Hello,

We run order-picking warehouses for web shops, with our own fleet and our own workshop. Pickers now walk to the goods, and we want the goods to come to them. We need a low driverless vehicle that drives under a standing rack, lifts it, carries it to a picker and brings it back. The racks stand in tight rows, so a rack must keep its heading while the vehicle turns beneath it. We would take 200 vehicles a year.

The racks exist. Each is 1.0 m square and weighs up to 500 kg loaded. Its centre of gravity is up to 900 mm above the floor and up to 100 mm off the middle. The underside is 290 mm above the floor, and the corner legs leave 800 mm clear both ways. In transit the feet must hang at least 20 mm clear. Code labels are on the floor and under the middle of each rack.

We need 1.4 m/s under load. Our floors are dry but dusty with cardboard, at 5 to 40 °C, with friction down to 0.4 and joints that step up to 5 mm. One charge must last an eight-hour shift, with a third of it spent driving and half of that under a rack. Our chargers are 48 V. People share the aisles, so the vehicle has to pass assessment to ISO 3691-4.

Our workshop hoist limits the vehicle to 220 kg. One fitter with hand tools should change the battery within 30 minutes.

We aim at 14,000 euros per vehicle. We know you are a plate and sheet-metal fabricator with a small machine shop. Please keep special tooling under 40,000 euros in all, and plan for two people on final assembly.

Regards,
Fleet engineering

---

**290 mm to fit everything in**

The rack sets the envelope. I make the lowered vehicle 266 mm high, which leaves 24 mm under the rack, and give the lift 50 mm. At 316 mm the feet hang 26 mm clear.

In plan it is 942 x 692 mm over the bumpers, so it passes between the legs with 54 mm a side. It also has to turn under a lifted rack whose legs still hang beside it. The legs' inner corners lie 400 x √2 = 566 mm from the middle. With arched ends and rounded corners my furthest point is at 490 mm. That only works if it turns about its own centre, so the two drive wheels sit at mid-length, with castors ahead and behind.

I take the vehicle's mass as 180 kg, so 680 kg rolls, or 6.67 kN.

**Keeping the drive wheels on the floor**

Six wheels on a rigid frame are out: a 5 mm joint under the castors would unload the drive wheels. Each drive wheel therefore shares a side rocker with a rear castor, pivoted 200 mm behind the axle and 100 mm ahead of the castor. The front castors share a cross rocker.

Levers alone give a drive wheel half a castor's load, 667 N under a rack. At friction 0.4 the pair then holds 0.8 x 667 / 680 = 0.8 m/s², and I want to stop at 1.0. So a coil spring presses on each side rocker: 32.6 N/mm x 26 mm = 850 N at 108 mm, or 92 N·m. With 200W = 100C + 92,000 N·mm and 2W + 4C = 6.67 kN, each drive wheel carries 1.03 kN and each castor 1.15 kN. That holds 1.2 m/s² with the load centred. An off-centre load and weight transfer bring it near 1.0, which is an estimate to be tested.

A freely rocking front axle leaves the frame on three pins. At mid-length their triangle reaches only 142 mm sideways. Cornering at 0.5 m/s² with the rack 100 mm off centre puts the combined centre of gravity about 110 mm out, which is too close. Two plungers on die springs, 72 mm either side of the front pin, hold the axle level up to 6.3 kN x 72 mm = 450 N·m and yield beyond that. The rockers are S355 plate, 12.7 mm at the sides and 25.4 mm across the front. The front one is that heavy for blows from floor joints.

Accelerating at 0.5 m/s² takes 340 N plus about 130 N of rolling drag, or 23 N·m per 195 mm wheel. A 750 W servo through 20:1 gives 2.39 x 20 x 0.94 = 45 N·m. Its 150 rpm would reach 1.53 m/s, enough for the 1.4. The wheel hub is dished back over the reducer, so the load lies over bearings good for 8 kN.

**Lifting and turning about one hollow centre**

The lift carries the rack and about 40 kg of its own parts, 5.3 kN. A scissor starting at 10° would need 5.3 / tan 10° = 30 kN sideways. Four small screws would have to be kept in step. I use one ball screw of 120 mm diameter and 20 mm lead with a 70 mm bore. Two code readers stand on a fixed mast inside it, one looking at the floor and one up through a window in the plate.

A 400 W servo, a 15:1 gearbox and a 20:80 gear pair give 76 N·m on the screw before losses, at least 18 kN at 0.78 efficiency. At 50 rpm the full stroke takes 3 s. A ball screw runs backwards under load, so the servo's brake holds the rack.

The hardest brake stop, about 1.9 m/s², tilts the rack with 4.9 kN x 0.1 m + 500 kg x 1.9 m/s² x 0.88 m = 1.3 kN·m. The screw's crossed roller bearing takes 4.4 kN·m, and the four-point nut passes the tilt into it. Four guide posts keep the carriage from turning and carry the hard stops, 18 / 4 = 4.5 kN each if they share it evenly.

On the carriage sits a slewing ring with outer teeth. The same servo type with 40:1, and the same pinion on 120 teeth, give the gearbox's 40 N·m x 6 x 0.92 = 220 N·m. A metre-square 500 kg rack has 83 kg·m², so 0.6 rad/s² needs 50 N·m plus friction. The table has no wiring, so it turns without end.

The top plate is 12.7 mm aluminium, 545 mm across, at about 7.5 kg. In steel it would weigh nearly 22 kg and use up a third of the 40 kg I have left under the hoist limit. It has four M10 threads for eye bolts.

**What a plate shop can make 200 times a year**

A cast frame would need patterns and a foundry. The frame is laser-cut S235 plate on a 12.7 mm base. Every upright stands by tabs in slots or notches, so the parts locate themselves for welding. The seats for lift and posts are milled afterwards, because welding moves them.

An injection mould for a shell this size would cost more than the whole tooling budget. The shell is vacuum-formed ABS, which asks for 3° of draft, generous rounds and openings routed afterwards. The skirts are rolled sheet. One extruded profile serves all four bumper rails.

I buy the motors, gearboxes, bearings, screw, castors, battery and safety devices. There are only two servo types.

**Power, leads and people**

The battery is 48 V, 30 Ah, or 1,440 Wh. Driving draws about 250 W loaded and 66 W empty at a rolling factor of 0.02, which averages 53 W over the shift. Electronics take 65 W and the brakes 38 W for a third of the time, about 86 W through converters at 0.9. At 140 W in all that is ten hours, before starts, lifts and turns are counted.

There is no fan to draw in cardboard dust. The amplifiers stand on an aluminium deck that serves as their heat sink.

Long leads run in flat ducts under the drive motors. Clips leave slack where leads cross to the rockers and the carriage.

A safety scanner leads the way. From 1.4 m/s the ramp takes 1.4² / 2 = 0.98 m plus reaction, inside a 1.8 m field. Pressure-sensitive bumpers run all round, and there are three stop buttons. Reverse is held to 0.3 m/s, since only the bumpers guard that end. Even so the ramp takes 0.3² / 2 = 45 mm plus reaction, and they stand only 25 mm out: a second scanner or a much deeper bumper must go there. A carried rack reaches (1000 - 942) / 2 = 29 mm past the bumpers, so with one on top the safety relay must bar reverse: it has the lift's state and both wheels' speeds, and can stop the drives if they take the vehicle backward. That function isn't in the model yet. The vehicle turns round beneath the rack and leaves scanner first.

**Building it and opening it again**

Floor-level electrics and long leads go in first, because the rockers cover them. The rockers follow, each pre-built with its wheels. Next come the lift unit, built on the bench, the camera unit from below, the lift motor, posts, panel and decks. The carriage is lowered on, and its ball bushes are tightened only once they have found their posts. Skirts, rails, bumpers, battery, shell and top plate close it.

The battery comes out upward after twelve plate screws, the shell's plug and four screws, and its own plugs and four screws. There is no hatch: the lift fills the middle and I kept the shell in one piece. For a tyre, the bumpers, rails and skirts come off too.

**Against the brief**

- 500 kg rack, 100 mm off centre and 900 mm high: the lift's force and the screw's bearing hold on paper; the makers have still to confirm that the nut and the slewing ring take the tilt, and a full load test is to be done. On pads that reach 225 mm the rack itself tips at 9.81 x (225 - 100) / 610 = 2.0 m/s², too near the brakes' 1.9. If the spring brakes have to stop it in reverse with the load fully aft, the front castors may lift a little. With reverse barred there, this case is left only when someone pushes the loaded vehicle backward by hand and lets go of the brake release. Weaker drive brakes must cure both: they have to stay under the 1.5 m/s² at which those castors lift.
- Under 290 mm: met, 266 mm. Between the legs: met, 692 mm wide, with 76 mm to the leg corners when turning.
- Feet 20 mm clear: 26 mm on paper; to be measured loaded, since tyres and pads give a little.
- Rack keeps its heading: met by the endless turntable; how closely it follows the vehicle's turn is to be tested.
- 1.4 m/s: met between joints, the motors reach 1.53 at 48 V; a low battery is to be tested. Missed at joints, where a loaded vehicle slows to 0.5: whether you can accept that is still to be asked. If not, room must be found for larger castors.
- Friction 0.4: to be tested. The 1.0 m/s² stop has almost no reserve there.
- 5 mm joints: to be tested at 0.5 m/s under a rack. From standstill with both front castors against the step it needs about 1.32 kN, and the wheels hold 0.83 kN at friction 0.4, so it must arrive rolling. Stopped against the step, its computer has it set the rack down, turn round beneath it, carry it off and come back with a run of 0.5² / (2 x 0.5) = 0.25 m. The first turn takes the castors over the step with the vehicle empty, which is to be tested too.
- Eight hours on one charge: about ten calculated with a new battery; what starts, lifts, turns and ageing take off is to be worked out, and a shift to be tested. 48 V: met.
- Reading the labels, and 40 °C without a fan: to be tested.
- ISO 3691-4: missed at the top plate and the rear bumper, the rest to be assessed. The 55 mm gap under the raised plate stays open; only the gear teeth and the pinion are guarded. A pressure-sensitive ring on the shell under the plate's rim must stop the lift and send it up again. It must replace the shell's 3 mm collar there, since a thickly formed top and the lift's overrun can take 3 of the 5 mm left above it when lowered. Without the collar 8.4 - 2.8 = 5.6 mm remain for the ring and its clearance. Still to be worked out are a sensor that bends flat round the rim in that height, how far the plate runs on after it switches, a plug for its lead, since the shell lifts off, and a fifth input on the safety relay, whose four for such sensors serve the bumpers.
- 220 kg: 180 kg estimated, to be weighed.
- Battery in 30 minutes: to be timed. Access is the weakest point of this layout for your workshop.
- 14,000 euros and 40,000 of tooling: not costed, which must be done before release. The welded plate frame, formed shell, shared pinion, shared rail profile and two servo types serve them.
- Two assemblers, 200 vehicles a year: to be tried; the bench-built units are meant for them.

The model that follows has neither the ring under the plate's rim nor the better guard at the rear yet. I will release no vehicle until a hand is safe under the plate and a test has shown that nobody can be caught behind the vehicle or its rack. The fresh run at a joint must work by then too: with reverse barred, a loaded vehicle has no other way to drive off from the step.

design.py (build123d, millimetres) builds the pieces and their assembly, and ends with product, the parts list, where each made piece names the folder of its shop programs. Its other words: bodies: what moves as one, the first standing still; joins: how the copies of a body hold; joints: a tree, each at 0 in the pose drawn; stops: copies that meet at the end of a range; couples: gears, screws, belts and cables; followers: pushed along until they touch; rolls: how it runs on the floor; springs: their two ends; cables: drawn only; order: each copy with the way it comes from, and how far; show: about six seconds of the product at work; along: threaded on before the wire is fixed; carries: the load of its use; yearly: how many are made in a year; spec: the ratings, loads, sizes and flows of such a product; turn: leaves its place by turning; drives: what moves each axis; tools: tool points with their payload. Part 1 of 5:

FILE: design.py
"""Low-profile warehouse AGV that lifts and turns a 500 kg rack. It travels along +y; the button panel is at the rear."""

import functools
import math

from build123d import *


# Stock
PLATE, THICK = 9.53, 12.7  # steel plate of frame, rockers and carriage; the thick one for the base and for edges with an M6 thread
SKIRT_T, PANEL_T, DECK_T = 1.9, 1.52, 3.04  # sheet
PITCH = {3: 0.5, 4: 0.7, 5: 0.8, 6: 1.0, 8: 1.25, 10: 1.5}  # ISO 261 coarse
CLEAR = {3: 3.4, 4: 4.5, 5: 5.5, 6: 6.6, 8: 9.0}  # ISO 273 medium
SINK = 2.24  # head of an ISO 10642 screw, in diameters
LEAD_IN = 0.8  # chamfer of bores and shaft ends
DRILL_POINT = 0.3  # height of a 118 degree point, in diameters
DOWEL, DOWEL_ROOM = (6, 16), 0.5  # ISO 2338 m6 in H7
DOWEL_SLOT = (8, 6.1)  # for the second dowel of each slewing ring, whose holes' distance the bearing's maker sets: long and wide
DIAMOND_PLAY, DIAMOND_LAND, DIAMOND_ANGLE = 0.05, 1, 60  # a diamond pin's head: its play over the lands, their width, and the angle between its flanks
DIAMOND_GRIP = 0.02  # its shank is p6 in H7, so that the lands stay as they are set

# Body in plan, at the colour seam: straight flanks, arched ends, round corners
HALF_W, HALF_L, END_R, CORNER_R = 325, 450, 540, 40
LINK = 4  # flat between the end's arch and the corner, for the rolls
END_C = HALF_L - END_R
END_ANGLE = math.degrees(math.asin((HALF_W - CORNER_R) / math.hypot(END_R - CORNER_R, LINK)) - math.atan2(LINK, END_R - CORNER_R))
CORNER_C = (HALF_W - CORNER_R, END_C + (END_R - CORNER_R) * math.cos(math.radians(END_ANGLE)) - LINK * math.sin(math.radians(END_ANGLE)))

# Shell
SEAM_Z, KNEE_Z, TOP_Z = 155, 178, 241  # the formed top may stay 1.8 thicker than WALL, and still clears the lowered plate
SIDE_IN, END_IN, EDGE_R = 25, 42, 14  # how far flanks and ends lean in at the top, and the round of the top edge
WALL = 3
DRAFT = 3
HEM_Z, TONGUE_ROOT, TONGUE_TIP, TONGUE_R = 72, 165, 85, 20  # the tongue over each wheel: half lengths and corner radius
COLLAR, COLLAR_BLEND = [(244, TOP_Z), (257, TOP_Z + 3), (274, TOP_Z + 3), (284, TOP_Z)], 14  # raised ring under the plate's rim
OPENING_R = 230
SHELL_POSTS = [(sx * 124, sy * 203) for sy in (1, -1) for sx in (1, -1)]
SHELL_RESTS = [(119, -331), (-119, -331), (0, 319)]  # posts without a top screw, for a hand that leans on an end
LIGHT_Z, LIGHT_H = 169, 12
LIGHT_FROM, LIGHT_TO = 24.5, 68  # ends of a light slot: degrees on the end's arch, and on the corner
SLOT_CUTTER, SLOT_INSET, LENS_PLAY = 40, 14, 0.2  # the slot widens inward, so the lens is captive
LIGHT_SLOT_H = LIGHT_H + 1  # takes the thickest acrylic sheet; elastic glue fills the rest
LENS_BACK, LED_ROOM = 6, 4
LIGHT_BOARD, LIGHT_HOLES, LIGHT_SOCKET, LED_COUNT, LED_PITCH = (118, 22), 106, (0, 15), 12, 7.8
BOARD_T = 1.6
POWER_Y, POWER_D = 272, 12
SHELL_CLIPS = [(-262, 140, 0), (-281, -85, 0), (85, 383, 90), (-85, 383, 90), (-222, -280, 0), (-110, -375, 90), (110, -375, 90)]  # for the leads of the lights and the power button
JUNCTION, JUNCTION_ANGLE, JUNCTION_SCREWS = (50, 26, 28), 222, (17, 6.5)  # where those leads meet, under the opening's rim: wide, high and deep
SHELL_PLUG, SHELL_PLUG_RING, SHELL_PLUG_BODY = (12, 8.5), (20, 5.5), (19, 17.5, 29)  # IEC 61076-2-101 M12, angled: thread, ring, and body with its bend and arm

# Skirt and what shows in it
SKIRT_IN, SKIRT_Z = 4, (24, 159)
SKIRT_GAP = 0.5  # half the seam between the two skirts
SLOT_X, SLOT_Z = 180, (85, 132)  # scanner slot
SLOT_BACK, SLOT_BACK_X = 372, 125
SONAR_X, SONAR_Z, SONAR_D, SONAR_SCREWS = 277, 107, 16, 15
STOP_Y, STOP_Z, STOP_RING, STOP_RING_T = 280, 161, 60, 6
STOP_HEAD, STOP_LOCK, STOP_TRAVEL = (40, 39, 19), (15, 4), 5  # the side stops' head as sold: across, its crown above the cup's floor, its height; and its lock
STOP_CUP, STOP_NOTCH, STOP_WALL = 50, 52, 2.5
STOP_DEEP = STOP_HEAD[1] + STOP_LOCK[1] - STOP_TRAVEL  # the head lies in its cup; only its lock stands out, by the travel, so that a flat hand latches it
CUP_FLOOR, BRACKET_T = 1.9, 3.04  # together under the 5 that the button clamps
STOP_HOLE, STOP_PANEL = 22.3, 2  # IEC 60947-5-1
STOP_FLOOR = HALF_W + 1 + STOP_RING_T - STOP_DEEP
RATING_PLATE, RATING_AT = (70, 56, 0.76), (255, 108)
RECESS_X, RECESS_Z, PANEL_Y, PANEL_X = 128, (56, 113), -418, 138
PANEL_SCREWS = [(sx * 119, z) for z in (103, 66) for sx in (1, -1)]
KEY_X, KEY_Z, KEY_SIZE, KEY_HOLE = 97, 88, 24, 16.2  # white push buttons
CONTACT_X, CONTACT_Z, CONTACT = 48.5, 79, (45, 35, 12.7)  # charging contacts
BLOCK_RIM, BLOCK_T, BLOCK_POCKET, BLOCK_SCREWS, TERMINAL_HOLE, CONTACT_THREAD = 2.5, 12, 3, 17.5, 28, 7.5
SLEEVE_D = 8  # carries the current and the screw's force through the block
REAR_STOP_Z = 78
PORT_Z, PORT_WINDOW, PORT_PLATE, PORT_SCREW_X, PORT_STANDOFF = 129, (66, 10), (138, 26), 59, 20
PORT_XS, PORT_EARS, BEZEL, USB = (-35, 0, 35), 13, (18, 14), (14, 7)  # XT60 and RJ45 in oval bezels, and USB A

# Bumper
BUMPER_Z, BUMPER_H, BUMPER_OUT, BUMPER_NOSE, BUMPER_JOINT = 38, 27, 25, 10, 295
BUMPER_WALL, JOINT_T, JOINT_PROUD = 2.2, 6, 0.8  # the joints stand proud above and below only
RAIL_T, RAIL_H, RAIL_BACK, RAIL_LIP, RAIL_CHANNEL, RAIL_MOUTH = 8.4, 22, 3.4, 1.8, 17, 11  # a C section
BARB, FOOT_PLAY = 2.5, 0.2  # how far the rubber's foot reaches behind each of the rail's lips
RIBBON, RIBBON_AT, RIBBON_GAP, RIB_GAP = (4, 14), RAIL_T + BUMPER_WALL, 1, 0.5  # the ribbon switch lies on the rubber's sole; its gap to the next ribbon, and to the rib
GROMMET_HOLE, GROMMET_BORE, GROMMET_D, GROMMET_FLANGE = 12, 8, 16, 2
RAIL_SCREWS_END, RAIL_SCREWS_SIDE = (-28, -10, 10, 28), (-250, -110, 110, 250)  # degrees on the arch; y on the flank
SKIRT_LUG = (24, 16)

# Top plate
TABLE_R, TABLE_T, TABLE_HOLE, TABLE_CHAMFER = 272.5, 12.7, 140, 2
PAD_IN, PAD_OUT, PAD_GAP, PAD_T, PAD_CORNER = 147, 230, 94, 4, 6
PAD_SCREW_R, PAD_SCREW_ANGLES, PAD_HOLE = 205, (30, 60), 8
WINDOW_D, WINDOW_T, WINDOW_SEAT, WINDOW_SEAT_DEEP, GASKET_T = 150, 4, 152.4, 6.4, 1.5  # the gaskets are squeezed by a fifth
RETAINER_D, RETAINER_SCREW_R, TABLE_THREAD = 184, 85, 7.5
SPACER_T, SPACER_R = 15.88, (126, 146)
HOIST_R, HOIST_THREAD = 188, 10  # four plugged threads between the pads take DIN 580 eye bolts
TABLE_DOWEL, TABLE_DOWEL_IN = (6, 28), 6  # through the spacer, into the gear ring and the plate

# Running gear. The frame stands on three pins: the cross rocker's between the front castors, and the side rockers' behind the wheels.
# Springs press the side rockers' wheels down, and hold the cross rocker level
WHEEL_D, WHEEL_W, TRACK, TREAD = 195, 50, 540, 8
RIM_GROOVE, RIM_GROOVE_ZS = (5, 2), (14, 0, -14)  # they key the tread
AXLE_Z = WHEEL_D / 2
HUB_WALL, HUB_FACE, HUB_WEB, HUB_WEB_R, HUB_PILOT, HUB_SCREW_R = 7, 37, 8, 48, 32, 28
ROCKER_IN, ROCK, PIVOT_Y, PIVOT_Z = 230, 3, -200, 75
ROCKER_X = ROCKER_IN + THICK / 2
REDUCER_PILOT, REDUCER_FLANGE, REDUCER_SCREW_R, WHEEL_RATIO = 100, 130, 58, 20
REDUCER_STAGES, REDUCER_BORE, REDUCER_OUTPUT_T = (38, 63), 84, 15  # the two stages' room, from the motor's flange; the output's bearing and thickness
MOTOR_X = ROCKER_IN - 1
PIN_D, PIN_L, BUSH_D, BUSH_L, BUSH_FLANGE, BOSS_D, BOSS_L = 25, 96, 28, 21.5, 1.5, 41.275, 60
LUG_IN = BOSS_L / 2 + BUSH_FLANGE + 0.4
LUG_W, LUG_TOP = 48, 112
KEEPER, KEEPER_BITE, KEEPER_SCREWS = (44, 22, 4.76), 3.5, (13, 22)  # axle holder after DIN 15058
CASTOR_X, CASTOR_Y, CASTOR_H, CASTOR_D, CASTOR_TRAIL, CASTOR_HOLES, CASTOR_ROOM = 190, 300, 100, 75, 22, (48, 70), 70
CASTOR_PAD, CASTOR_TREAD, CASTOR_FORK = (2 * (ROCKER_IN - CASTOR_X), 96), 25, 14
CROSS_T, CROSS_ARM, CROSS_KEEL, CROSS_HOLES = 25.4, (24, 48), (26, 40), [(-25, 128), (25, 128)]  # the arms' height at tip and root, the keel's half widths, tooling holes
BUFFER_D, BUFFER_H, BUFFER_Y = 20, 15, 100
WHEEL_SPRING = dict(wire=5, outer=34, active_coils=8, free_length=106, fitted_length=80)  # 32.6 N/mm and 850 N: 92 N m on each side rocker
SPRING_X, SPRING_Y, SPRING_SEAT_Z, SPRING_SEAT_W, SPRING_SEAT_HOLE = 207, -92, 50, 38, 18
SPRING_POST_D, SPRING_NECK, SPRING_THREADS, SPRING_CAP_T = 22.225, 14, ((8, 17), (8, 36)), 6.35
CAP_SCREW = (8, 40, 13, 5.3)  # ISO 4017, threaded up to its head: thread, length, flats and head
DIE_SPRING, PLUNGER_X = dict(outer=50, bore=25, free_length=76, fitted_length=65), 72  # ISO 10243, 572 N/mm and 6.3 kN: the cross rocker stays level up to 450 N m
PLUNGER_STEM, PLUNGER_HOLE, PLUNGER_BORE, PLUNGER_CROWN, PLUNGER_TRAVEL = 24, 10.6, 17.5, (30, 3), 6  # its hole lets it lean with the rocker
SHOULDER_SCREW, SHOULDER_HEAD, SHOULDER_THREAD = (10, 16), (16, 7), (8, 13)  # ISO 7379
PLUNGER_SHIM = (10.1, 16, 0.5)  # DIN 988 under that screw's head, picked at assembly so that the crown lies at most 0.1 under the level cross rocker

# Frame
BASE_TOP, DECK_Z = 32, 165
BASE_Z = BASE_TOP - THICK
FRONT_RIB_Y, REAR_RIB_Y, WING_Z, BAY_X, BAY_END = 185, -115, 58, 103, -345
WALL_X = BAY_X + PLATE / 2
PANEL_WALL_Y = PANEL_Y + PANEL_T + PLATE
WHEEL_NOTCH = (221, 86)
TAB, LUG_TAB, TAB_PLAY = (24, 11), (12, 8), 0.3  # every upright plate stands in slots of the base plate: length and depth
FRONT_RIB_TABS, REAR_RIB_TABS, PANEL_WALL_TABS, BAY_TABS, STRINGER_TABS = (-230, -50, 50, 230), (-170, -60, 60, 170), (-60, 60), (-170, -380), (345,)
FRONT_DECK, FRONT_DECK_XS, UPRIGHT, UPRIGHT_SCREW = (150, 417), (-100, 0, 100), (316, 336), 321
REAR_DECK, BAY_SCREWS, RIB_SCREW_X = (240, -348), (-240, -325), 175
BRACE_TAB, BRACE_TOP, BAY_NOTCH = 226, 100, (17, 42, 112)  # the notch lets the leads that cross the bay through its walls: deep, from and to

# Lift
STROKE, OVERRUN, LEAD = 50, 1, 20
MODULE, PINION_Z, GEAR_Z, RING_Z, BACKLASH = 2.5, 20, 80, 120, 0.12
LIFT_RATIO, TURN_RATIO = 15, 40
BEARING_D, BEARING_OD, BEARING_B, BEARING_Z = 150, 180, 13, 44  # crossed rollers: 4.4 kN m static, against 1.35 from a braking rack
SHOULDER, NIP = 3.5, 0.2  # how far a shoulder covers its ring, and what the clamp rings squeeze
LIFT_BASE_R, LIFT_BOLT_R, LIFT_DOWELS, LIFT_DOWEL_IN, CHANNEL = 105, 97.5, (30, 210), 5, (20, 7)
LIFT_SEAT, LIFT_SEAT_DEEP = (84, 106), 0.5  # the ring of the base plate that is faced after welding
LIFT_BASE_Z = BASE_TOP - LIFT_SEAT_DEEP
CLAMP_RING_T, CLAMP_SCREWS, INNER_CLAMP_R, INNER_BOLT_R = 4.76, 12, 59, 67.5  # they hold the rack's tilting moment
GEAR_LOW, GEAR_TOP, GEAR_WEB, GEAR_POCKET_R = 64, 80, 14, 57
SCREW_D, SCREW_BORE, SCREW_TOP, SCREW_PILOT, SCREW_BOLT_R = 120, 70, 239, 76, 47
NUT_D, NUT_L, NUT_FLANGE, NUT_PILOT, NUT_BOLT_R, NUT_BOLTS = 156, 84, (98, 82, 15), 140, 88, (0, 45, 135, 180, 225, 315)
CARRIAGE_Z = 188
CARRIAGE_TOP = CARRIAGE_Z + PLATE
POSTS = [(sx * 168, sy * 66) for sy in (1, -1) for sx in (1, -1)]
POST_D, POST_SEAT, FOOT_D, GUIDE_L, GUIDE_PCD, STOP_WASHER = 20, 40, 36, 42, 43, (28, 5)
LEDGE_T, POST_ROOM = 2.5, 1  # the carriage's ledge over each ball bush is the lift's upper stop; its room round post and washer
FOOT_TOP, POST_TOP = CARRIAGE_Z - GUIDE_L - OVERRUN, CARRIAGE_Z + LEDGE_T + STROKE + OVERRUN
POST_PAD, POST_PAD_T, PLUG_WELDS, FOOT_SEAT = (146, 220, REAR_RIB_Y), 7.94, (0, 125), 3  # doublers from rib to rib, with a seat for each foot
FOOT_Z = BASE_TOP + POST_PAD_T - FOOT_SEAT
GUIDE_D, GUIDE_FLANGE, GUIDE_RING_T = 32, (54, 8), 4.76  # LMF20UU, and the threaded ring under its flange
LIFT_AT, LIFT_FACE_Z = (0, MODULE * (PINION_Z + GEAR_Z) / 2), 93
STAND_XS, STAND_Y, STAND_L, STAND_SCREWS, STAND_DOWEL_IN = (-54, 80), 132, 48, (-14, 14), 10
STAND_TOP = LIFT_FACE_Z - PLATE
LIMIT_ZS, SENSOR_D, SENSOR_L, SENSOR_GAP = (108, 150), 12, 64, 2  # M12 x 1 inductive sensors; they switch 4 before each end

# Gearmotors: the usual faces of 60 and 80 mm servos
SMALL_SERVO = dict(square=60, length=118, spigot=50, circle=70, screw=5, shaft=14, reach=30, plugs=(70, 100))
LARGE_SERVO = dict(square=80, length=122, spigot=70, circle=90, screw=6, shaft=19, reach=35, plugs=(19, 37))
SERVO_FLANGE, PLUG_H, PLUG_L = 9, 15, 8
CLAMP_WALL, CLAMP_Z, CLAMP_L = 11, 17.5, 14  # the slit collar that takes a motor's shaft
GEARBOX_SPIGOT, GEARBOX_PCD, GEARBOX_L, GEARBOX_ARM, SHAFT_D, SHAFT_SHOULDER, SHAFT_END = 50, 70, 92, 62, 16, 5, 31
KEY_W, KEY_L, KEYWAY_TO = 5, 25, 10.3  # DIN 6885 B: 100 MPa on its flank at the gearbox's 40 N m
PINION_HUB, PINION_W, PINION_WASHER = (30, 7), 20, (22, 4)

# Turntable
TURN_ANGLE = 127  # where the pinion stands on the ring
TURN_R = MODULE * (PINION_Z + RING_Z) / 2
TURN_AT = (TURN_R * math.cos(math.radians(TURN_ANGLE)), TURN_R * math.sin(math.radians(TURN_ANGLE)))
SLEW_H, SLEW_STEP, SLEW_BORE, SLEW_RACE_R, SLEW_BOLT_R, SLEW_BOLTS, SLEW_SINK = 36, 3, 200, 124, (111, 136), 12, 11.5
TABLE_Z = CARRIAGE_TOP + SLEW_H + SPACER_T
SLEW_DOWEL_IN = 6  # in the carriage
HOME_AT = (-205, 0)
GUARD_R, GUARD_EAR_R, GUARD_EARS, GUARD_WALL, GUARD_H = 31, 40, (90, 180), 2, 31  # round the pinion
SHROUD_R, SHROUD_GAP, SHROUD_EAR_R, SHROUD_EARS = 156, 3, 165, (35, 215, 325)  # round the gear ring
GUARD_BLEND, GUARD_EAR_W, GUARD_EAR_BLEND = 10, 14, 4

# Electrics: where each unit stands, and its fixing holes about that place
CAMERA, CAMERA_ZS, CAMERA_HOLES = (34, 45), (80, 226), (20, 22)
MAST_W, MAST_TOP, MAST_FOOT, MAST_SCREWS, MAST_DOWELS = 34, 222, -56, [(-11, -41), (11, -41)], [(-11, -51), (11, -51)]
MAST_WINDOW, MAST_SLOT, MAST_CLIP_ZS = (22, 143), (10, -34), (76, 103)  # the leads pass to its back, and leave through its foot
CAMERA_HOLE, CAMERA_PILOT, CAMERA_FLANGE, CAMERA_SCREW_R, FLOOR_WINDOW, SMALL_DOWEL = 64, 120, (150, 5), 67.5, (70, 3), (4, 10)  # the mast comes out downward on its plate
BATTERY, BATTERY_AT, BATTERY_HOLES = (200, 200, 198), (0, -262, 180), [(x, y) for x in (-75, 75) for y in (-111, 111)]  # all four open from above
FUSE_AT, FUSE_HOLES, FUSE_WINDOW = (190, -168), [(0, -41), (0, 41)], (44, 58)  # on a deck, its terminals down through a window
BRANCH_AT, BRANCH_HOLES, BRANCH_WINDOW = (0, 211), [(-48, 0), (48, 0)], (66, 18)
CONTACTOR_ATS, CONTACTOR_HOLES = [(157, -203, 220), (155, -388, 0)], [(-31, 0), (31, 0)]
PRECHARGE_AT, PRECHARGE_HOLES = (182, -150, 90), [(0, -31), (0, 31)]
CONVERTER_ATS, CONVERTER_HOLES = [(279, -136, 90), (-279, -136, -90)], [(-43, -19), (43, -19)]
IMU_AT, IMU_HOLES = (-155, -388), [(-24, 0), (24, 0)]
SPEAKER_AT, SPEAKER_H, SPEAKER_HOLES = (-280, 232), 32, [(x, y) for x in (-21, 21) for y in (-21, 21)]
DIN_ATS, DIN_L, DIN_HOLES = [(-154, -185, 0), (-270, -198, 90)], 72, [(-28, 0), (28, 0)]  # EN 60715 rails 35 x 7.5: the safety relay's on the floor, the terminals' on the board's deck
AMPLIFIER, AMPLIFIER_HOLES = (110, 70, 32), [(x, y) for x in (-40, 40) for y in (-40, 40)]
AMPLIFIER_ATS = [(sx * 80, y) for y in (272, 366) for sx in (-1, 1)]
COMPUTER_AT, COMPUTER_HOLES = (185, -278, 180), [(x, y) for x in (-35, 35) for y in (-62, 62)]
RADIO_AT, RADIO_HOLES, RADIO_EAR = (272, -175, 90), [(-46, 0), (46, 0)], (300, -228)
BOARD_AT, BOARD, BOARD_HOLES, BOARD_LIFT = (-190, -215), (90, 160), [(x, y) for x in (-40, 40) for y in (-75, 0, 75)], 8
TERMINALS_EAR = (300, -240)
BOARD_SOCKETS = {name: (x, y) for x, names in (
    (-38, ("lift state", "lower limit", "upper limit", "safety relay", "supply", "battery", "computer", "left sonar", "shell")),
    (38, ("home sensor", "amplifiers", "charge contactor", "inertial sensor", "left button", None, "speaker", None, "right sonar")))
    for name, y in zip(names, (*range(-64, -15, 12), 15, 28, 40, 57)) if name}
DUCT, DUCT_WALL, DUCT_SLIT, DUCT_ATS = (40, 200, 9), 0.8, 3, [(-125.5, 45), (125.5, 45)]  # passes under the drive servos; the leads go in through its slit straps
CROSS_DUCT_Z = 76  # a third, on the rear rib, ahead of the battery's ears
BUSHING, BUSHING_FLANGE, BUSHING_BARB = (38.1, 32), (41, 2), 0.5  # snap bushing: hole and bore
BUSHINGS = [(134, -177), (-134, -177), (-134, -265), (-270, -138)]  # they line every hole by which leads pass the rear decks
BATTERY_CLIP, WALL_CLIPS, PANEL_CLIPS = (-195, 126), [(-245, 132), (-330, 132)], [(74, 135), (100, 138)]  # P-clips' screws in the battery walls (y, z) and the panel wall (x, z)
RIB_CLIPS, FLOOR_CLIPS, STOP_CLIP = [(80, 47), (-80, 105)], [(65, -396), (-75, -396)], (-80, 124)  # adhesive clips that keep the thin leads off the battery's ears
CASTOR_CLIPS = [(298, 240, 0), (235, 208, 90), (-235, 208, 90), (-298, -240, 0), (30, 172, 90)]  # others on the base plate keep them out of the castors' sweep
SKIRT_CLIP = (250, 85)  # so does one inside the left flank (y, z)
DECK_CLIPS = {"Amplifier deck": (186, 198, 0), "Board deck": (-ROCKER_X, PIVOT_Y, -90)}  # under the decks, they hold leads above the rockers
CLIP_SIZES, CLIP_REACH = {15: (12, 1.4, 5), 13: (12, 1.4, 5), 4: (10, 1.2, 4)}, 8  # bore: width, band and screw; from the bore to the screw
CLIP_SCREWS = [(-224, FRONT_RIB_Y + PLATE / 2), (224, FRONT_RIB_Y + PLATE / 2), (190, 230), (-226, 305)]  # the cables of both wheels, the lift and the turn drive
FLAT_CLIP, FLAT_CLIP_WALL = (13, 12, 4.4), 1.2  # inside: wide, long and high
SCANNER, SCANNER_Y = (56, 56, 29), 403
SCANNER_BASE, SCANNER_WINDOW, SCANNER_HOLES = (80, 66, 43), (57, 60), [(x, y) for x in (-34, 34) for y in (-20, 20)]  # its body hangs under the slot's floor

UP, DOWN, RIGHT, LEFT, FRONT, REAR = (0, 0, 1), (0, 0, -1), (1, 0, 0), (-1, 0, 0), (0, 1, 0), (0, -1, 0)
STANDING, HANGING = (Align.CENTER, Align.CENTER, Align.MIN), (Align.CENTER, Align.CENTER, Align.MAX)


# Features that many pieces share

def polar(r, angle, centre=(0, 0)):
    return (centre[0] + r * math.cos(math.radians(angle)), centre[1] + r * math.sin(math.radians(angle)))


def circle_of(r, count, start=0, centre=(0, 0)):
    return [polar(r, start + 360 * k / count, centre) for k in range(count)]


def about(place, holes):
    """A unit's fixing holes where it stands: place is x, y and, if it is turned, an angle."""
    turn = place[2] if len(place) > 2 else 0
    return [polar(math.hypot(x, y), turn + math.degrees(math.atan2(y, x)), place) for x, y in holes]


def facing(point, way):
    return Location(Plane(point, z_dir=way))


def on(z, points, way=UP):
    return [facing((x, y, z), way) for x, y in points]


def drilled(places, d, deep):
    with Locations(*places):
        Cylinder(d / 2, deep, align=HANGING, mode=Mode.SUBTRACT)


def pointed(places, d, deep):
    """A blind hole that ends in the drill's point."""
    drilled(places, d, deep)
    with Locations(*places), Locations((0, 0, -deep)):
        Cone(0, d / 2, DRILL_POINT * d, align=HANGING, mode=Mode.SUBTRACT)


def tap_drill(m):
    return round(m - PITCH[m] + 0.01, 1)


def tapped(places, m, deep):
    """A blind thread, drilled three pitches deeper."""
    pointed(places, tap_drill(m), deep + 3 * PITCH[m])
    drilled(places, m, deep)


def sunk(places, m, through):
    """Clearance hole with the seat of an ISO 10642 head."""
    drilled(places, CLEAR[m], through)
    with Locations(*places):
        Cone(CLEAR[m] / 2, SINK * m / 2, (SINK * m - CLEAR[m]) / 2, align=HANGING, mode=Mode.SUBTRACT)


def outline(points, radius=0):
    with BuildSketch() as sketch:
        with BuildLine():
            if radius:
                FilletPolyline(*points, radius=radius, close=True)
            else:
                Polyline(*points, close=True)
        make_face()
    return sketch.sketch


def symmetric(half):
    return [*half, *[(-x, y) for x, y in reversed(half)]]


def window(x0, x1, y0, y1, radius=8):
    with Locations(((x0 + x1) / 2, (y0 + y1) / 2)):
        RectangleRounded(abs(x1 - x0), abs(y1 - y0), radius, mode=Mode.SUBTRACT)


def tabs(xs, foot=BASE_TOP, size=TAB):
    """In an upright plate's sketch: what stands in the base plate's slots."""
    with Locations(*[(x, foot) for x in xs]):
        Rectangle(*size, align=(Align.CENTER, Align.MAX))


def slots(points, width, length):
    with Locations(*points):
        Rectangle(width + TAB_PLAY, length + TAB_PLAY, mode=Mode.SUBTRACT)


def doweled(places, length, d=DOWEL[0]):
    """The reamed blind hole for so much of a dowel."""
    pointed(places, d, length + DOWEL_ROOM)


def dowel_slot(z, point, deep, way=UP):
    """It lies along x, in line with the first dowel, so that the second only clocks the piece."""
    with BuildSketch(Plane.XY.offset(z)) as slot:
        with Locations(point):
            SlotOverall(*DOWEL_SLOT)
    extrude(slot.sketch, amount=-deep, dir=way, mode=Mode.SUBTRACT)


def turned(profile):
    """The half section (r, z) of a round piece."""
    return Plane.XZ * outline(profile)


def middle_line(points, t, radius):
    with BuildLine() as line:
        FilletPolyline(*points, radius=radius + t / 2)
    return Wire(line.edges())


def bent(points, t, radius):
    """The section of sheet t thick along a middle line, with that inner radius."""
    line = middle_line(points, t, radius)
    with BuildSketch() as section:
        trace(line.edges(), line_width=t)
    return section.sketch


def teeth(count):
    """Outline of a 20 degree involute spur gear, one tooth on +x."""
    pitch_r, pressure = MODULE * count / 2, math.radians(20)
    base_r, tip_r, root_r = pitch_r * math.cos(pressure), pitch_r + MODULE, pitch_r - 1.25 * MODULE
    involute = lambda a: math.tan(a) - a
    half = lambda r: math.degrees((math.pi * MODULE / 2 - BACKLASH) / (2 * pitch_r) + involute(pressure) - involute(math.acos(min(base_r / r, 1))))
    start = max(base_r, root_r)
    radii = [start + (tip_r - start) * (k / 5) ** 1.5 for k in range(6)]
    edges, step = [], 360 / count
    for a in [step * k for k in range(count)]:
        for side in (-1, 1):
            edges.append(Edge.make_spline([Vector(polar(r, a + side * half(r))) for r in radii]))
            if start > root_r:
                edges.append(Edge.make_line(polar(root_r, a + side * half(start)), polar(start, a + side * half(start))))
        edges.append(Edge.make_three_point_arc(polar(tip_r, a - half(tip_r)), polar(tip_r, a), polar(tip_r, a + half(tip_r))))
        edges.append(Edge.make_three_point_arc(polar(root_r, a + half(start)), polar(root_r, a + step / 2), polar(root_r, a + step - half(start))))
    return Face(Wire(edges))


def arch(inset, angle):
    """A point of the front arch, so many degrees to the right of its middle."""
    return polar(END_R - inset, 90 - angle, (0, END_C))


def corner(inset, angle):
    return polar(CORNER_R - inset, 90 - angle, CORNER_C)


def arch_angle(x):
    return math.degrees(math.asin(x / (END_R - SKIRT_IN)))


def on_arch(inset, angle, z):
    """A place on the front arch, with z pointing out and y up."""
    return Location(Plane((*arch(inset, angle), z), (*polar(1, 180 - angle), 0), (*polar(1, 90 - angle), 0)))


def end_line(inset, from_y):
    """The body's front outline from flank to flank."""
    with BuildLine() as line:
        Line((HALF_W - inset, from_y), corner(inset, 90))
        ThreePointArc(corner(inset, 90), corner(inset, 60), corner(inset, END_ANGLE))
        Line(corner(inset, END_ANGLE), arch(inset, END_ANGLE))
        mirror(about=Plane.YZ)
        ThreePointArc(arch(inset, END_ANGLE), arch(inset, 0), arch(inset, -END_ANGLE))
    return Wire(line.edges())


def end_plan(inset, from_y=0):
    line = end_line(inset, from_y)
    with BuildSketch() as sketch:
        with BuildLine():
            add(line)
            Line((HALF_W - inset, from_y), (inset - HALF_W, from_y))
        make_face()
    return sketch.sketch


def end_band(inset, t, from_y):
    with BuildSketch() as band:
        add(end_plan(inset, from_y))
        add(end_plan(inset + t, from_y), mode=Mode.SUBTRACT)
    return band.sketch


def rail_screws(inset):
    """The bumper's screws on the front arch, and on the right flank."""
    return [on_arch(inset, a, BUMPER_Z) for a in RAIL_SCREWS_END], [Location(Plane((HALF_W - inset, y, BUMPER_Z), FRONT, RIGHT)) for y in RAIL_SCREWS_SIDE]


def buffer_edge(lever):
    """Height of a rocker's lower edge that meets a buffer on the base plate at full swing."""
    swing = math.radians(ROCK)
    return PIVOT_Z + (BASE_TOP + BUFFER_H - PIVOT_Z) * math.cos(swing) + (abs(lever) + BUFFER_D / 2) * math.sin(swing)


STRINGER_TOP = round(PIVOT_Z + (CASTOR_H + PLATE - PIVOT_Z - (WALL_X + BUFFER_D / 2) * math.sin(math.radians(ROCK))) / math.cos(math.radians(ROCK)) - BUFFER_H, 1)
CASTORS = [(sx * CASTOR_X, sy * CASTOR_Y) for sy in (-1, 1) for sx in (-1, 1)]
CASTOR_SCREWS = [(sx * CASTOR_HOLES[0] / 2, sy * CASTOR_HOLES[1] / 2) for sx in (1, -1) for sy in (1, -1)]
BUFFERS, SPRING_POSTS, PLUNGERS = ([(-x, y), (x, y)] for x, y in ((ROCKER_X, BUFFER_Y), (SPRING_X, SPRING_Y), (PLUNGER_X, CASTOR_Y)))
LIFT_BOLTS, OUTER_CLAMP_SCREWS, INNER_CLAMP_SCREWS = circle_of(LIFT_BOLT_R, 6), circle_of(LIFT_BOLT_R, CLAMP_SCREWS, 15), circle_of(INNER_BOLT_R, CLAMP_SCREWS, 15)
DOWELS = [polar(LIFT_BOLT_R, a) for a in LIFT_DOWELS]
SCREW_BOLTS, SCREW_DOWEL = circle_of(SCREW_BOLT_R, 6), [polar(SCREW_BOLT_R, 90)]
NUT_SCREWS = [polar(NUT_BOLT_R, a) for a in NUT_BOLTS]
INNER_SLEW_BOLTS, OUTER_SLEW_BOLTS = (circle_of(r, SLEW_BOLTS, 15) for r in SLEW_BOLT_R)
SLEW_DOWELS, TABLE_DOWELS = (circle_of(r, 2) for r in SLEW_BOLT_R)
GEARBOX_SCREWS, GUIDE_SCREWS = circle_of(GEARBOX_PCD / 2, 4, 45), circle_of(GUIDE_PCD / 2, 4, 45)
REDUCER_SCREWS, HUB_SCREWS = circle_of(REDUCER_SCREW_R, 8, 22.5), circle_of(HUB_SCREW_R, 6)
MOTOR_PLATE_SCREWS, STANDS = [(x, STAND_Y + y) for x in STAND_XS for y in STAND_SCREWS], [(x, STAND_Y) for x in STAND_XS]
GUARD_SCREWS = [*[polar(GUARD_EAR_R, a, TURN_AT) for a in GUARD_EARS], *[polar(SHROUD_EAR_R, a) for a in SHROUD_EARS]]
PAD_SCREWS = [polar(PAD_SCREW_R, 90 * k + a) for k in range(4) for a in PAD_SCREW_ANGLES]
RETAINER_SCREWS, HOIST_THREADS = circle_of(RETAINER_SCREW_R, 4, 45), circle_of(HOIST_R, 4)
CAMERA_PLATE_SCREWS, CAMERA_PLATE_DOWEL = circle_of(CAMERA_SCREW_R, 4, 45), [polar(CAMERA_SCREW_R, 90)]
REAR_DECK_SCREWS = [*[(WALL_X, y) for y in BAY_SCREWS], (RIB_SCREW_X, REAR_RIB_Y - PLATE / 2)]
FRONT_DECK_SCREWS = [*[(x, FRONT_RIB_Y + PLATE / 2) for x in FRONT_DECK_XS], (-WALL_X, UPRIGHT_SCREW), (WALL_X, UPRIGHT_SCREW)]
CONTACTOR_SCREWS = [p for place in CONTACTOR_ATS for p in about(place, CONTACTOR_HOLES)]
FLOOR_UNIT_SCREWS = [*[p for place in CONVERTER_ATS for p in about(place, CONVERTER_HOLES)], *about(IMU_AT, IMU_HOLES), *about(SPEAKER_AT, SPEAKER_HOLES), *about(PRECHARGE_AT, PRECHARGE_HOLES)]
AMPLIFIER_SCREWS = [p for place in AMPLIFIER_ATS for p in about(place, AMPLIFIER_HOLES)]


# The welded frame. Upright plates are drawn as they stand: the sketch's y is the height above the floor

def make_base_plate():
    half, lugs, lug_back = end_plan(SKIRT_IN + SKIRT_T + 0.3), (-LUG_IN - PLATE / 2, LUG_IN + PLATE / 2), SKIRT_IN + SKIRT_T + PLATE + TAB_PLAY / 2
    with BuildPart() as plate:
        with BuildSketch():
            add(half)
            with Locations(*[Pos(arch(lug_back, a)) * Rot(0, 0, -a) for a in RAIL_SCREWS_END],
                           *[Pos(s * (HALF_W - lug_back), y) * Rot(0, 0, -90 * s) for s in (1, -1) for y in RAIL_SCREWS_SIDE if y > 0]):
                Rectangle(LUG_TAB[0] + TAB_PLAY, 2 * PLATE, align=(Align.CENTER, Align.MIN), mode=Mode.SUBTRACT)  # the skirt lugs' notches
            mirror(about=Plane.XZ)
            for side in (1, -1):
                window(side * WHEEL_NOTCH[0], side * HALF_L, -WHEEL_NOTCH[1], WHEEL_NOTCH[1], 12)
                window(side * (HALF_W - 9), side * HALF_L, side * (BUMPER_JOINT - 11), side * (BUMPER_JOINT + 11), 2)  # clears the grommet
                slots([*[(side * WALL_X, y) for y in BAY_TABS], *[(side * ROCKER_X + x, PIVOT_Y) for x in lugs]], PLATE, TAB[0])
                slots([(side * WALL_X, y) for y in STRINGER_TABS], THICK, TAB[0])
            for xs, y in ((FRONT_RIB_TABS, FRONT_RIB_Y + PLATE / 2), (REAR_RIB_TABS, REAR_RIB_Y - PLATE / 2), (PANEL_WALL_TABS, PANEL_WALL_Y - PLATE / 2)):
                slots([(x, y) for x in xs], TAB[0], PLATE)
            slots([(0, CASTOR_Y + y) for y in lugs], TAB[0], PLATE)
            slots([(0, BRACE_TAB)], PLATE, TAB[0])
            slots(STANDS, THICK, TAB[0])
            with Locations(*CASTORS):
                Circle(CASTOR_ROOM, mode=Mode.SUBTRACT)
            Circle(CAMERA_PILOT / 2, mode=Mode.SUBTRACT)  # H7
            with Locations(SPEAKER_AT):
                Circle(20, mode=Mode.SUBTRACT)
        extrude(amount=THICK)
        with BuildSketch(Plane.XY.offset(THICK)):
            Circle(LIFT_SEAT[1])
            Circle(LIFT_SEAT[0], mode=Mode.SUBTRACT)
        extrude(amount=-LIFT_SEAT_DEEP, mode=Mode.SUBTRACT)
        drilled(on(0, [(0, 0)], DOWN), CAMERA_FLANGE[0] + 0.4, CAMERA_FLANGE[1])
        sunk(on(0, LIFT_BOLTS + POSTS + SPRING_POSTS, DOWN), 8, THICK)
        drilled(on(THICK, PLUNGERS), SHOULDER_THREAD[0], THICK)
        doweled(on(THICK - LIFT_SEAT_DEEP, DOWELS), LIFT_DOWEL_IN)
        drilled(on(THICK, CAMERA_PLATE_DOWEL), SMALL_DOWEL[0], THICK)  # H7
        drilled(on(THICK, BUFFERS + about(BATTERY_AT, BATTERY_HOLES)), 6, THICK)
        drilled(on(THICK, CONTACTOR_SCREWS), 5, THICK)
        drilled(on(THICK, FLOOR_UNIT_SCREWS + CAMERA_PLATE_SCREWS + about(DIN_ATS[0], DIN_HOLES)), 4, THICK)
    return plate.part


def top_edge(xs, z=DECK_Z, t=PLATE):
    return [facing((x, z, t / 2), FRONT) for x in xs]


def low_way(side):
    """In a rib's sketch: the cable way in line with a duct."""
    window(side * (BAY_X + PLATE + 4), side * 150, BASE_TOP - 20, BASE_TOP + 26, 6)


def make_front_rib():
    with BuildPart() as rib:
        with BuildSketch():
            add(outline(symmetric([(295, BASE_TOP), (295, WING_Z), (190, WING_Z), (FRONT_DECK[0], 130), (FRONT_DECK[0], DECK_Z)])))
            tabs(FRONT_RIB_TABS)
            for side in (1, -1):  # cable ways
                window(side * 10, side * 90, 70, 138)
                low_way(side)
        extrude(amount=PLATE)
        tapped(top_edge(FRONT_DECK_XS), 4, 10)
        tapped(top_edge([x for x, _ in CLIP_SCREWS[:2]], WING_Z), 5, 11)
    return rib.part


def make_rear_rib():
    with BuildPart() as rib:
        with BuildSketch():
            add(outline(symmetric([(WHEEL_NOTCH[0], BASE_TOP), (WHEEL_NOTCH[0], 100), (RIB_SCREW_X + 15, DECK_Z)])))
            tabs(REAR_RIB_TABS)
            for side in (1, -1):
                window(side * 118, side * 168, 84, 144)  # cable ways
                low_way(side)
            window(-14, 14, BASE_TOP - 20, BASE_TOP + 18)  # camera leads
        extrude(amount=PLATE)
        drilled(on(PLATE, [(0, z) for z in LIMIT_ZS]), SENSOR_D, PLATE)
        tapped(top_edge((-RIB_SCREW_X, RIB_SCREW_X)), 4, 10)
    return rib.part


def make_battery_wall():
    start = REAR_RIB_Y - PLATE
    with BuildPart() as wall:
        with BuildSketch():
            add(outline([(start, BASE_TOP), (start, DECK_Z), (BAY_END, DECK_Z), (BAY_END, 64), (BAY_END - 16, 48), (PANEL_WALL_Y, 48), (PANEL_WALL_Y, BASE_TOP)]))
            tabs(BAY_TABS)
            window(start + BAY_NOTCH[0], start - BAY_NOTCH[0], *BAY_NOTCH[1:], 4)
            window(start - 36, -230, 62, 112)
            window(-250, BAY_END + 20, 62, 112)
        extrude(amount=PLATE)
        drilled(on(PLATE, [BATTERY_CLIP, *WALL_CLIPS]), 5, PLATE)
        tapped(top_edge(BAY_SCREWS), 4, 10)
    return wall.part


def make_stringer():
    """Carries one of the cross rocker's buffers, and ahead of it the amplifiers' deck."""
    start, (back, ahead), end = FRONT_RIB_Y + PLATE, UPRIGHT, STRINGER_TABS[0] + TAB[0]
    with BuildPart() as stringer:
        with BuildSketch():
            add(outline([(start, BASE_TOP), (end, BASE_TOP), (end, 44), (ahead, STRINGER_TOP), (ahead, DECK_Z), (back, DECK_Z), (back, STRINGER_TOP), (start, STRINGER_TOP)]))
            tabs(STRINGER_TABS)
            window(start + 14, start + 72, BASE_TOP - 20, BASE_TOP + 28)  # cable way
        extrude(amount=THICK)
        tapped(top_edge([CASTOR_Y], STRINGER_TOP, THICK), 6, 12)
        tapped(top_edge([UPRIGHT_SCREW], DECK_Z, THICK), 4, 10)
    return stringer.part


def make_panel_wall():
    with BuildPart() as wall:
        with BuildSketch():
            add(outline(symmetric([(130, BASE_TOP), (130, DECK_Z)])))
            tabs(PANEL_WALL_TABS)
            add(outline(symmetric([(111, 52), (111, 112), (50, 112), (50, 146)]), 5), mode=Mode.SUBTRACT)
        extrude(amount=PLATE)
        drilled(on(PLATE, PANEL_CLIPS), 5, PLATE)
        drilled(on(PLATE, PANEL_SCREWS), 4, PLATE)
        drilled(on(PLATE, [(side * PORT_SCREW_X, PORT_Z) for side in (1, -1)]), 3, PLATE)
    return wall.part


def post_pad_holes(side):
    """The feet's seats and the plug welds of the left or the right pad."""
    return [p for p in POSTS if p[0] * side > 0], [(side * sum(POST_PAD[:2]) / 2, y) for y in PLUG_WELDS]


def post_pad(side):
    """Stiffens the base plate under the lift, and holds two posts square and in place."""
    (inner, outer, rear), (feet, plugs) = POST_PAD, post_pad_holes(side)
    with BuildPart() as pad:
        extrude(outline([(side * inner, rear), (side * outer, rear), (side * outer, FRONT_RIB_Y), (side * inner, FRONT_RIB_Y)]), amount=POST_PAD_T, dir=UP)
        drilled(on(POST_PAD_T, [*feet, *plugs, (side * SPRING_X, SPRING_Y)]), CLEAR[8], POST_PAD_T)
        drilled(on(POST_PAD_T, feet), FOOT_D, FOOT_SEAT)  # H7, milled after welding
    return pad.part


def make_left_post_pad():
    return post_pad(-1)


def make_right_post_pad():
    return post_pad(1)

def make_pivot_lug():
    with BuildPart() as lug:
        with BuildSketch() as sketch:
            add(outline(symmetric([(LUG_W / 2, BASE_TOP - PIVOT_Z), (LUG_W / 2, LUG_TOP - PIVOT_Z)])))
            fillet(sketch.vertices().group_by(Axis.Y)[-1], 8)
            tabs([0], BASE_TOP - PIVOT_Z)
        extrude(amount=PLATE)
        drilled(on(PLATE, [(0, 0)]), PIN_D, PLATE)  # H7, reamed in line after welding
        drilled(on(PLATE, [(side * KEEPER_SCREWS[0], KEEPER_SCREWS[1]) for side in (1, -1)]), 5, PLATE)
    return lug.part


def make_lug_brace():
    """From the front rib to the cross rocker's rear lug: it takes the thrust when the castors meet a step."""
    start, end = FRONT_RIB_Y + PLATE, CASTOR_Y - LUG_IN - PLATE
    with BuildPart() as brace:
        with BuildSketch():
            add(outline([(start, BASE_TOP), (end, BASE_TOP), (end, PIVOT_Z - PIN_D / 2 - 4), (start + 12, BRACE_TOP), (start, BRACE_TOP)]))
            tabs([BRACE_TAB])
        extrude(amount=PLATE)
    return brace.part


def make_motor_stand():
    with BuildPart() as stand:
        with BuildSketch():
            add(outline(symmetric([(STAND_L / 2, BASE_TOP), (STAND_L / 2, STAND_TOP)])))
            tabs([0])
        extrude(amount=THICK)
        tapped(top_edge(STAND_SCREWS, STAND_TOP, THICK), 6, 13)
        doweled(top_edge([0], STAND_TOP, THICK), STAND_DOWEL_IN)  # reamed after welding, from the lift base's dowel holes
    return stand.part


def make_skirt_lug():
    low = BASE_TOP - BUMPER_Z
    with BuildPart() as lug:
        with BuildSketch():
            add(outline(symmetric([(SKIRT_LUG[0] / 2, low), (SKIRT_LUG[0] / 2, low + SKIRT_LUG[1])])))
            tabs([0], low, LUG_TAB)
        extrude(amount=PLATE)
        drilled(on(PLATE, [(0, 0)]), 4, PLATE)
    return lug.part


# Rockers and wheels

def make_side_rocker():
    ring, tail = REDUCER_FLANGE / 2 + 3, -CASTOR_Y - CASTOR_PAD[1] / 2
    ahead, nose, heel, belly = round(buffer_edge(BUFFER_Y - PIVOT_Y), 1), BUFFER_Y + 13, PIVOT_Y - 30, PIVOT_Z - 31
    with BuildPart() as rocker:
        with BuildSketch():
            add(outline([(nose, ahead), (nose, ahead + 12), (55, AXLE_Z + 38), (0, AXLE_Z + ring - 1), (REAR_RIB_Y, CASTOR_H + 42), (tail, CASTOR_H + 42), (tail, CASTOR_H - 6),
                         (heel - 18, CASTOR_H - 6), (heel, belly), (-35, belly), (50, ahead)], 3))
            with Locations((0, AXLE_Z)):
                Circle(ring)
                Circle(REDUCER_PILOT / 2, mode=Mode.SUBTRACT)  # H7
            with Locations((PIVOT_Y, PIVOT_Z)):
                Circle(BOSS_D / 2 + 0.1, mode=Mode.SUBTRACT)
        extrude(amount=THICK)
        drilled(on(THICK, about((0, AXLE_Z), REDUCER_SCREWS)), CLEAR[6], THICK)
    return rocker.part


def make_cross_rocker():
    low, end = CASTOR_H + PLATE, CASTOR_X + CASTOR_PAD[0] / 2 - 6
    with BuildPart() as rocker:
        with BuildSketch():
            add(outline(symmetric([(CROSS_KEEL[0], PIVOT_Z - 32), (CROSS_KEEL[1], low), (end, low), (end, low + CROSS_ARM[0]), (WALL_X, low + CROSS_ARM[1])]), 6))
        extrude(amount=CROSS_T)
        drilled(on(CROSS_T, [(0, PIVOT_Z)]), BOSS_D + 0.2, CROSS_T)
        drilled(on(CROSS_T, CROSS_HOLES), CLEAR[8], CROSS_T)
    return rocker.part


SPRING_Z, SPRING_POST_Z = SPRING_SEAT_Z + PLATE, BASE_TOP + POST_PAD_T
SPRING_TOP = SPRING_Z + WHEEL_SPRING["fitted_length"]
SPRING_NECK_L = round(PIVOT_Z - SPRING_POST_Z + (SPRING_Z - PIVOT_Z) / math.cos(math.radians(ROCK)) + (SPRING_Y + SPRING_POST_D / 2 - PIVOT_Y) * math.tan(math.radians(ROCK)), 1)


def make_spring_seat():
    with BuildPart() as seat:
        with BuildSketch():
            Circle(SPRING_SEAT_W / 2)
            Rectangle(ROCKER_IN - SPRING_X, SPRING_SEAT_W, align=(Align.MIN, Align.CENTER))
        extrude(amount=PLATE)
        Hole(SPRING_SEAT_HOLE / 2)
    return seat.part


def make_spring_post():
    """Guides the wheel's spring. Its neck passes through the seat, and its shoulder ends the wheel's rise."""
    with BuildPart() as post:
        Cylinder(SPRING_NECK / 2, SPRING_NECK_L, align=STANDING)
        with Locations((0, 0, SPRING_NECK_L)):
            Cylinder(SPRING_POST_D / 2, SPRING_TOP - SPRING_POST_Z - SPRING_NECK_L, align=STANDING)
        rims = post.edges().filter_by(GeomType.CIRCLE).sort_by(Axis.Z)
        chamfer([rims[0], rims[-1]], LEAD_IN)
        tapped(on(0, [(0, 0)], DOWN), *SPRING_THREADS[0])
        tapped(on(SPRING_TOP - SPRING_POST_Z, [(0, 0)]), *SPRING_THREADS[1])
    return post.part


def make_spring_cap():
    """Its screw is long enough to start with the spring free, and draws it down on the post."""
    with BuildPart() as cap:
        Cylinder(WHEEL_SPRING["outer"] / 2 + 1, SPRING_CAP_T, align=STANDING)
        Hole(CLEAR[8] / 2)
    return cap.part


def coil(outer, bore, fitted_length, **rest):
    with BuildPart() as spring:
        Cylinder(outer / 2, fitted_length, align=STANDING)
        Hole(bore / 2)
    return spring.part


def make_wheel_spring():
    return coil(bore=WHEEL_SPRING["outer"] - 2 * WHEEL_SPRING["wire"], **WHEEL_SPRING)


def make_die_spring():
    return coil(**DIE_SPRING)


PLUNGER_H, PLUNGER_FLOOR = CASTOR_H + PLATE - BASE_TOP, SHOULDER_SCREW[1] - PLUNGER_SHIM[2]
PLUNGER_LOWER = [(PLUNGER_STEM / 2 - LEAD_IN, PLUNGER_TRAVEL), (PLUNGER_STEM / 2, PLUNGER_TRAVEL + LEAD_IN), (PLUNGER_STEM / 2, DIE_SPRING["fitted_length"]),
                 (DIE_SPRING["outer"] / 2, DIE_SPRING["fitted_length"])]
PLUNGER_UPPER = [(PLUNGER_CROWN[0] / 2 - LEAD_IN, PLUNGER_H), (PLUNGER_CROWN[0] / 2, PLUNGER_H - LEAD_IN), (PLUNGER_CROWN[0] / 2, PLUNGER_H - PLUNGER_CROWN[1]),
                 (DIE_SPRING["outer"] / 2, PLUNGER_H - PLUNGER_CROWN[1])]


def make_plunger():
    """The base plate's top is z = 0. A shoulder screw holds it down on its spring, shimmed until it just touches the level cross rocker."""
    with BuildPart() as plunger:
        revolve(turned([(0, PLUNGER_TRAVEL), *PLUNGER_LOWER, *reversed(PLUNGER_UPPER), (0, PLUNGER_H)]), Axis.Z)
        Hole(PLUNGER_HOLE / 2)
        drilled(on(PLUNGER_H, [(0, 0)]), PLUNGER_BORE, PLUNGER_H - PLUNGER_FLOOR)
    return plunger.part


def make_castor_pad():
    with BuildPart() as pad:
        Box(*CASTOR_PAD, PLATE, align=STANDING)
        drilled(on(PLATE, CASTOR_SCREWS), CLEAR[8], PLATE)
    return pad.part


def make_gusset():
    with BuildPart() as gusset:
        extrude(outline([(-68, 0), (-6, 0), (0, 6), (0, 26), (-10, 26), (-68, 6)]), amount=PLATE)
    return gusset.part


def make_pivot_boss():
    with BuildPart() as boss:
        Cylinder(BOSS_D / 2, BOSS_L)
        Hole(BUSH_D / 2)  # H7, bored after welding
        chamfer(boss.edges().filter_by(GeomType.CIRCLE), LEAD_IN)
    return boss.part


PIN_OUT = LUG_IN + PLATE  # where the keeper lies, from the rocker's middle
PIN_FIT, PIN_START = PIN_D - 0.03, -PIN_OUT - 1
KEEPER_SLOT, KEEPER_SLOT_AT = 5, (0, PIN_D / 2 - KEEPER_BITE, PIN_OUT + KEEPER[2] / 2)


def make_pivot_pin():
    with BuildPart() as pin:
        with Locations((0, 0, PIN_START)):
            Cylinder(PIN_FIT / 2, PIN_L, align=STANDING)
        chamfer(pin.edges().filter_by(GeomType.CIRCLE), LEAD_IN)
        with Locations(KEEPER_SLOT_AT):
            Box(PIN_D, PIN_D, KEEPER_SLOT, align=(Align.CENTER, Align.MIN, Align.CENTER), mode=Mode.SUBTRACT)
    return pin.part


def make_keeper():
    with BuildPart() as keeper:
        with BuildSketch():
            with Locations((0, PIN_D / 2 - KEEPER_BITE + 0.1 + KEEPER[1] / 2)):
                RectangleRounded(KEEPER[0], KEEPER[1], 3)
        extrude(amount=KEEPER[2])
        drilled(on(KEEPER[2], [(side * KEEPER_SCREWS[0], KEEPER_SCREWS[1]) for side in (1, -1)]), CLEAR[5], KEEPER[2])
    return keeper.part


RIM_R = WHEEL_D / 2 - TREAD
HUB_INSIDE = [(RIM_R - HUB_WALL + 1, -WHEEL_W / 2), (RIM_R - HUB_WALL, 1 - WHEEL_W / 2), (RIM_R - HUB_WALL, 17), (HUB_WEB_R, HUB_FACE), (HUB_PILOT / 2 + 1, HUB_FACE),
              (HUB_PILOT / 2, HUB_FACE + 1), (HUB_PILOT / 2, HUB_FACE + HUB_WEB)]
HUB_OUTSIDE = [(HUB_WEB_R, HUB_FACE + HUB_WEB), (RIM_R - 6, WHEEL_W / 2), (RIM_R, WHEEL_W / 2), (RIM_R, -WHEEL_W / 2)]


def rim_grooves():
    """Their half section."""
    with BuildSketch(Plane.XZ) as grooves:
        with Locations(*[(RIM_R, z) for z in RIM_GROOVE_ZS]):
            Rectangle(RIM_GROOVE[1], RIM_GROOVE[0], align=(Align.MAX, Align.CENTER))
    return grooves.sketch


def make_wheel_hub():
    """Dished, so that the tread lies over the reducer's bearings."""
    with BuildPart() as hub:
        revolve(turned(HUB_INSIDE + HUB_OUTSIDE), Axis.Z)
        revolve(rim_grooves().faces(), Axis.Z, mode=Mode.SUBTRACT)
        sunk(on(HUB_FACE + HUB_WEB, HUB_SCREWS), 8, HUB_WEB)
    return hub.part


def make_tyre():
    """Polyurethane of 95 Shore A, moulded on the blasted and primed rim."""
    with BuildPart() as tyre:
        Cylinder(WHEEL_D / 2, WHEEL_W)
        fillet(tyre.edges().filter_by(GeomType.CIRCLE), 4)
        Hole(RIM_R)
        revolve(rim_grooves().faces(), Axis.Z)
    return tyre.part


# Lift

SEAT_Z, LIFT_BASE_H = BEARING_Z - LIFT_BASE_Z, BEARING_Z + BEARING_B - NIP - LIFT_BASE_Z
LIFT_BASE_INSIDE = [(BEARING_OD / 2 + LEAD_IN, LIFT_BASE_H), (BEARING_OD / 2, LIFT_BASE_H - LEAD_IN), (BEARING_OD / 2, SEAT_Z), (BEARING_OD / 2 - SHOULDER, SEAT_Z), (BEARING_OD / 2 - SHOULDER, 0)]


def make_lift_base():
    with BuildPart() as base:
        revolve(turned([*LIFT_BASE_INSIDE, (LIFT_BASE_R, 0), (LIFT_BASE_R, LIFT_BASE_H)]), Axis.Z)  # seat H7
        with Locations((0, -LIFT_BOLT_R)):
            Box(CHANNEL[0], 40, CHANNEL[1], align=STANDING, mode=Mode.SUBTRACT)  # camera leads
        drilled(on(0, LIFT_BOLTS, DOWN), 8, LIFT_BASE_H)
        doweled(on(0, DOWELS, DOWN), DOWEL[1] - LIFT_DOWEL_IN)
        tapped(on(LIFT_BASE_H, OUTER_CLAMP_SCREWS), 5, 10)
    return base.part


def make_outer_clamp():
    with BuildPart() as ring:
        Cylinder(LIFT_BASE_R, CLAMP_RING_T, align=STANDING)
        Hole(BEARING_OD / 2 - SHOULDER)
        drilled(on(CLAMP_RING_T, [LIFT_AT]), MODULE * (PINION_Z + 2) + 6, CLAMP_RING_T)  # clears the pinion
        sunk(on(CLAMP_RING_T, OUTER_CLAMP_SCREWS), 5, CLAMP_RING_T)
    return ring.part


def make_inner_clamp():
    with BuildPart() as ring:
        Cylinder(BEARING_D / 2 + SHOULDER, CLAMP_RING_T, align=STANDING)
        Hole(INNER_CLAMP_R)
        sunk(on(0, INNER_CLAMP_SCREWS, DOWN), 5, CLAMP_RING_T)
    return ring.part


JOURNAL_R, HUB_END, GEAR_R = BEARING_D / 2 - 0.005, BEARING_Z + NIP - GEAR_TOP, MODULE * (GEAR_Z / 2 + 1)
GEAR_OUTSIDE = [(JOURNAL_R - LEAD_IN, HUB_END), (JOURNAL_R, HUB_END + LEAD_IN), (JOURNAL_R, BEARING_Z + BEARING_B - GEAR_TOP), (BEARING_D / 2 + SHOULDER, BEARING_Z + BEARING_B - GEAR_TOP),
                (BEARING_D / 2 + SHOULDER, GEAR_LOW - GEAR_TOP), (GEAR_R, GEAR_LOW - GEAR_TOP), (GEAR_R, 0)]
GEAR_INSIDE = [(GEAR_POCKET_R, HUB_END), (GEAR_POCKET_R, -GEAR_WEB), (SCREW_PILOT / 2, -GEAR_WEB), (SCREW_PILOT / 2, -LEAD_IN), (SCREW_PILOT / 2 + LEAD_IN, 0)]


def make_lift_gear():
    with BuildPart() as gear:
        revolve(turned([*GEAR_OUTSIDE[:-2], (BEARING_D / 2 + SHOULDER, 0), *reversed(GEAR_INSIDE)]), Axis.Z)
        with BuildSketch():
            add(teeth(GEAR_Z))
            Circle(BEARING_D / 2, mode=Mode.SUBTRACT)
        extrude(amount=GEAR_LOW - GEAR_TOP)
        drilled(on(0, SCREW_BOLTS), CLEAR[8], GEAR_WEB)
        pointed(on(0, SCREW_DOWEL), 6, 9)
        tapped(on(HUB_END, INNER_CLAMP_SCREWS, DOWN), 5, 13)
    return gear.part


def make_pinion():
    with BuildPart() as pinion:
        Cylinder(PINION_HUB[0] / 2, PINION_HUB[1], align=STANDING)
        with BuildSketch(Plane.XY.offset(PINION_HUB[1])):
            add(teeth(PINION_Z))
        extrude(amount=PINION_W)
        fillet([e for e in pinion.edges().filter_by(GeomType.CIRCLE) if abs(e.radius - PINION_HUB[0] / 2) < 0.01 and e.center().Z > 1], 0.8)
        Hole(SHAFT_D / 2)  # H7
        chamfer([e for e in pinion.edges().filter_by(GeomType.CIRCLE) if abs(e.radius - SHAFT_D / 2) < 0.01], LEAD_IN)
        Box(KEYWAY_TO, KEY_W, PINION_HUB[1] + PINION_W, align=(Align.MIN, Align.CENTER, Align.MIN), mode=Mode.SUBTRACT)
    return pinion.part


def end_washer(d, t):
    with BuildPart() as washer:
        Cylinder(d / 2, t, align=STANDING)
        chamfer(washer.edges().group_by(Axis.Z)[-1], LEAD_IN)
        sunk(on(t, [(0, 0)]), 5, t)
    return washer.part
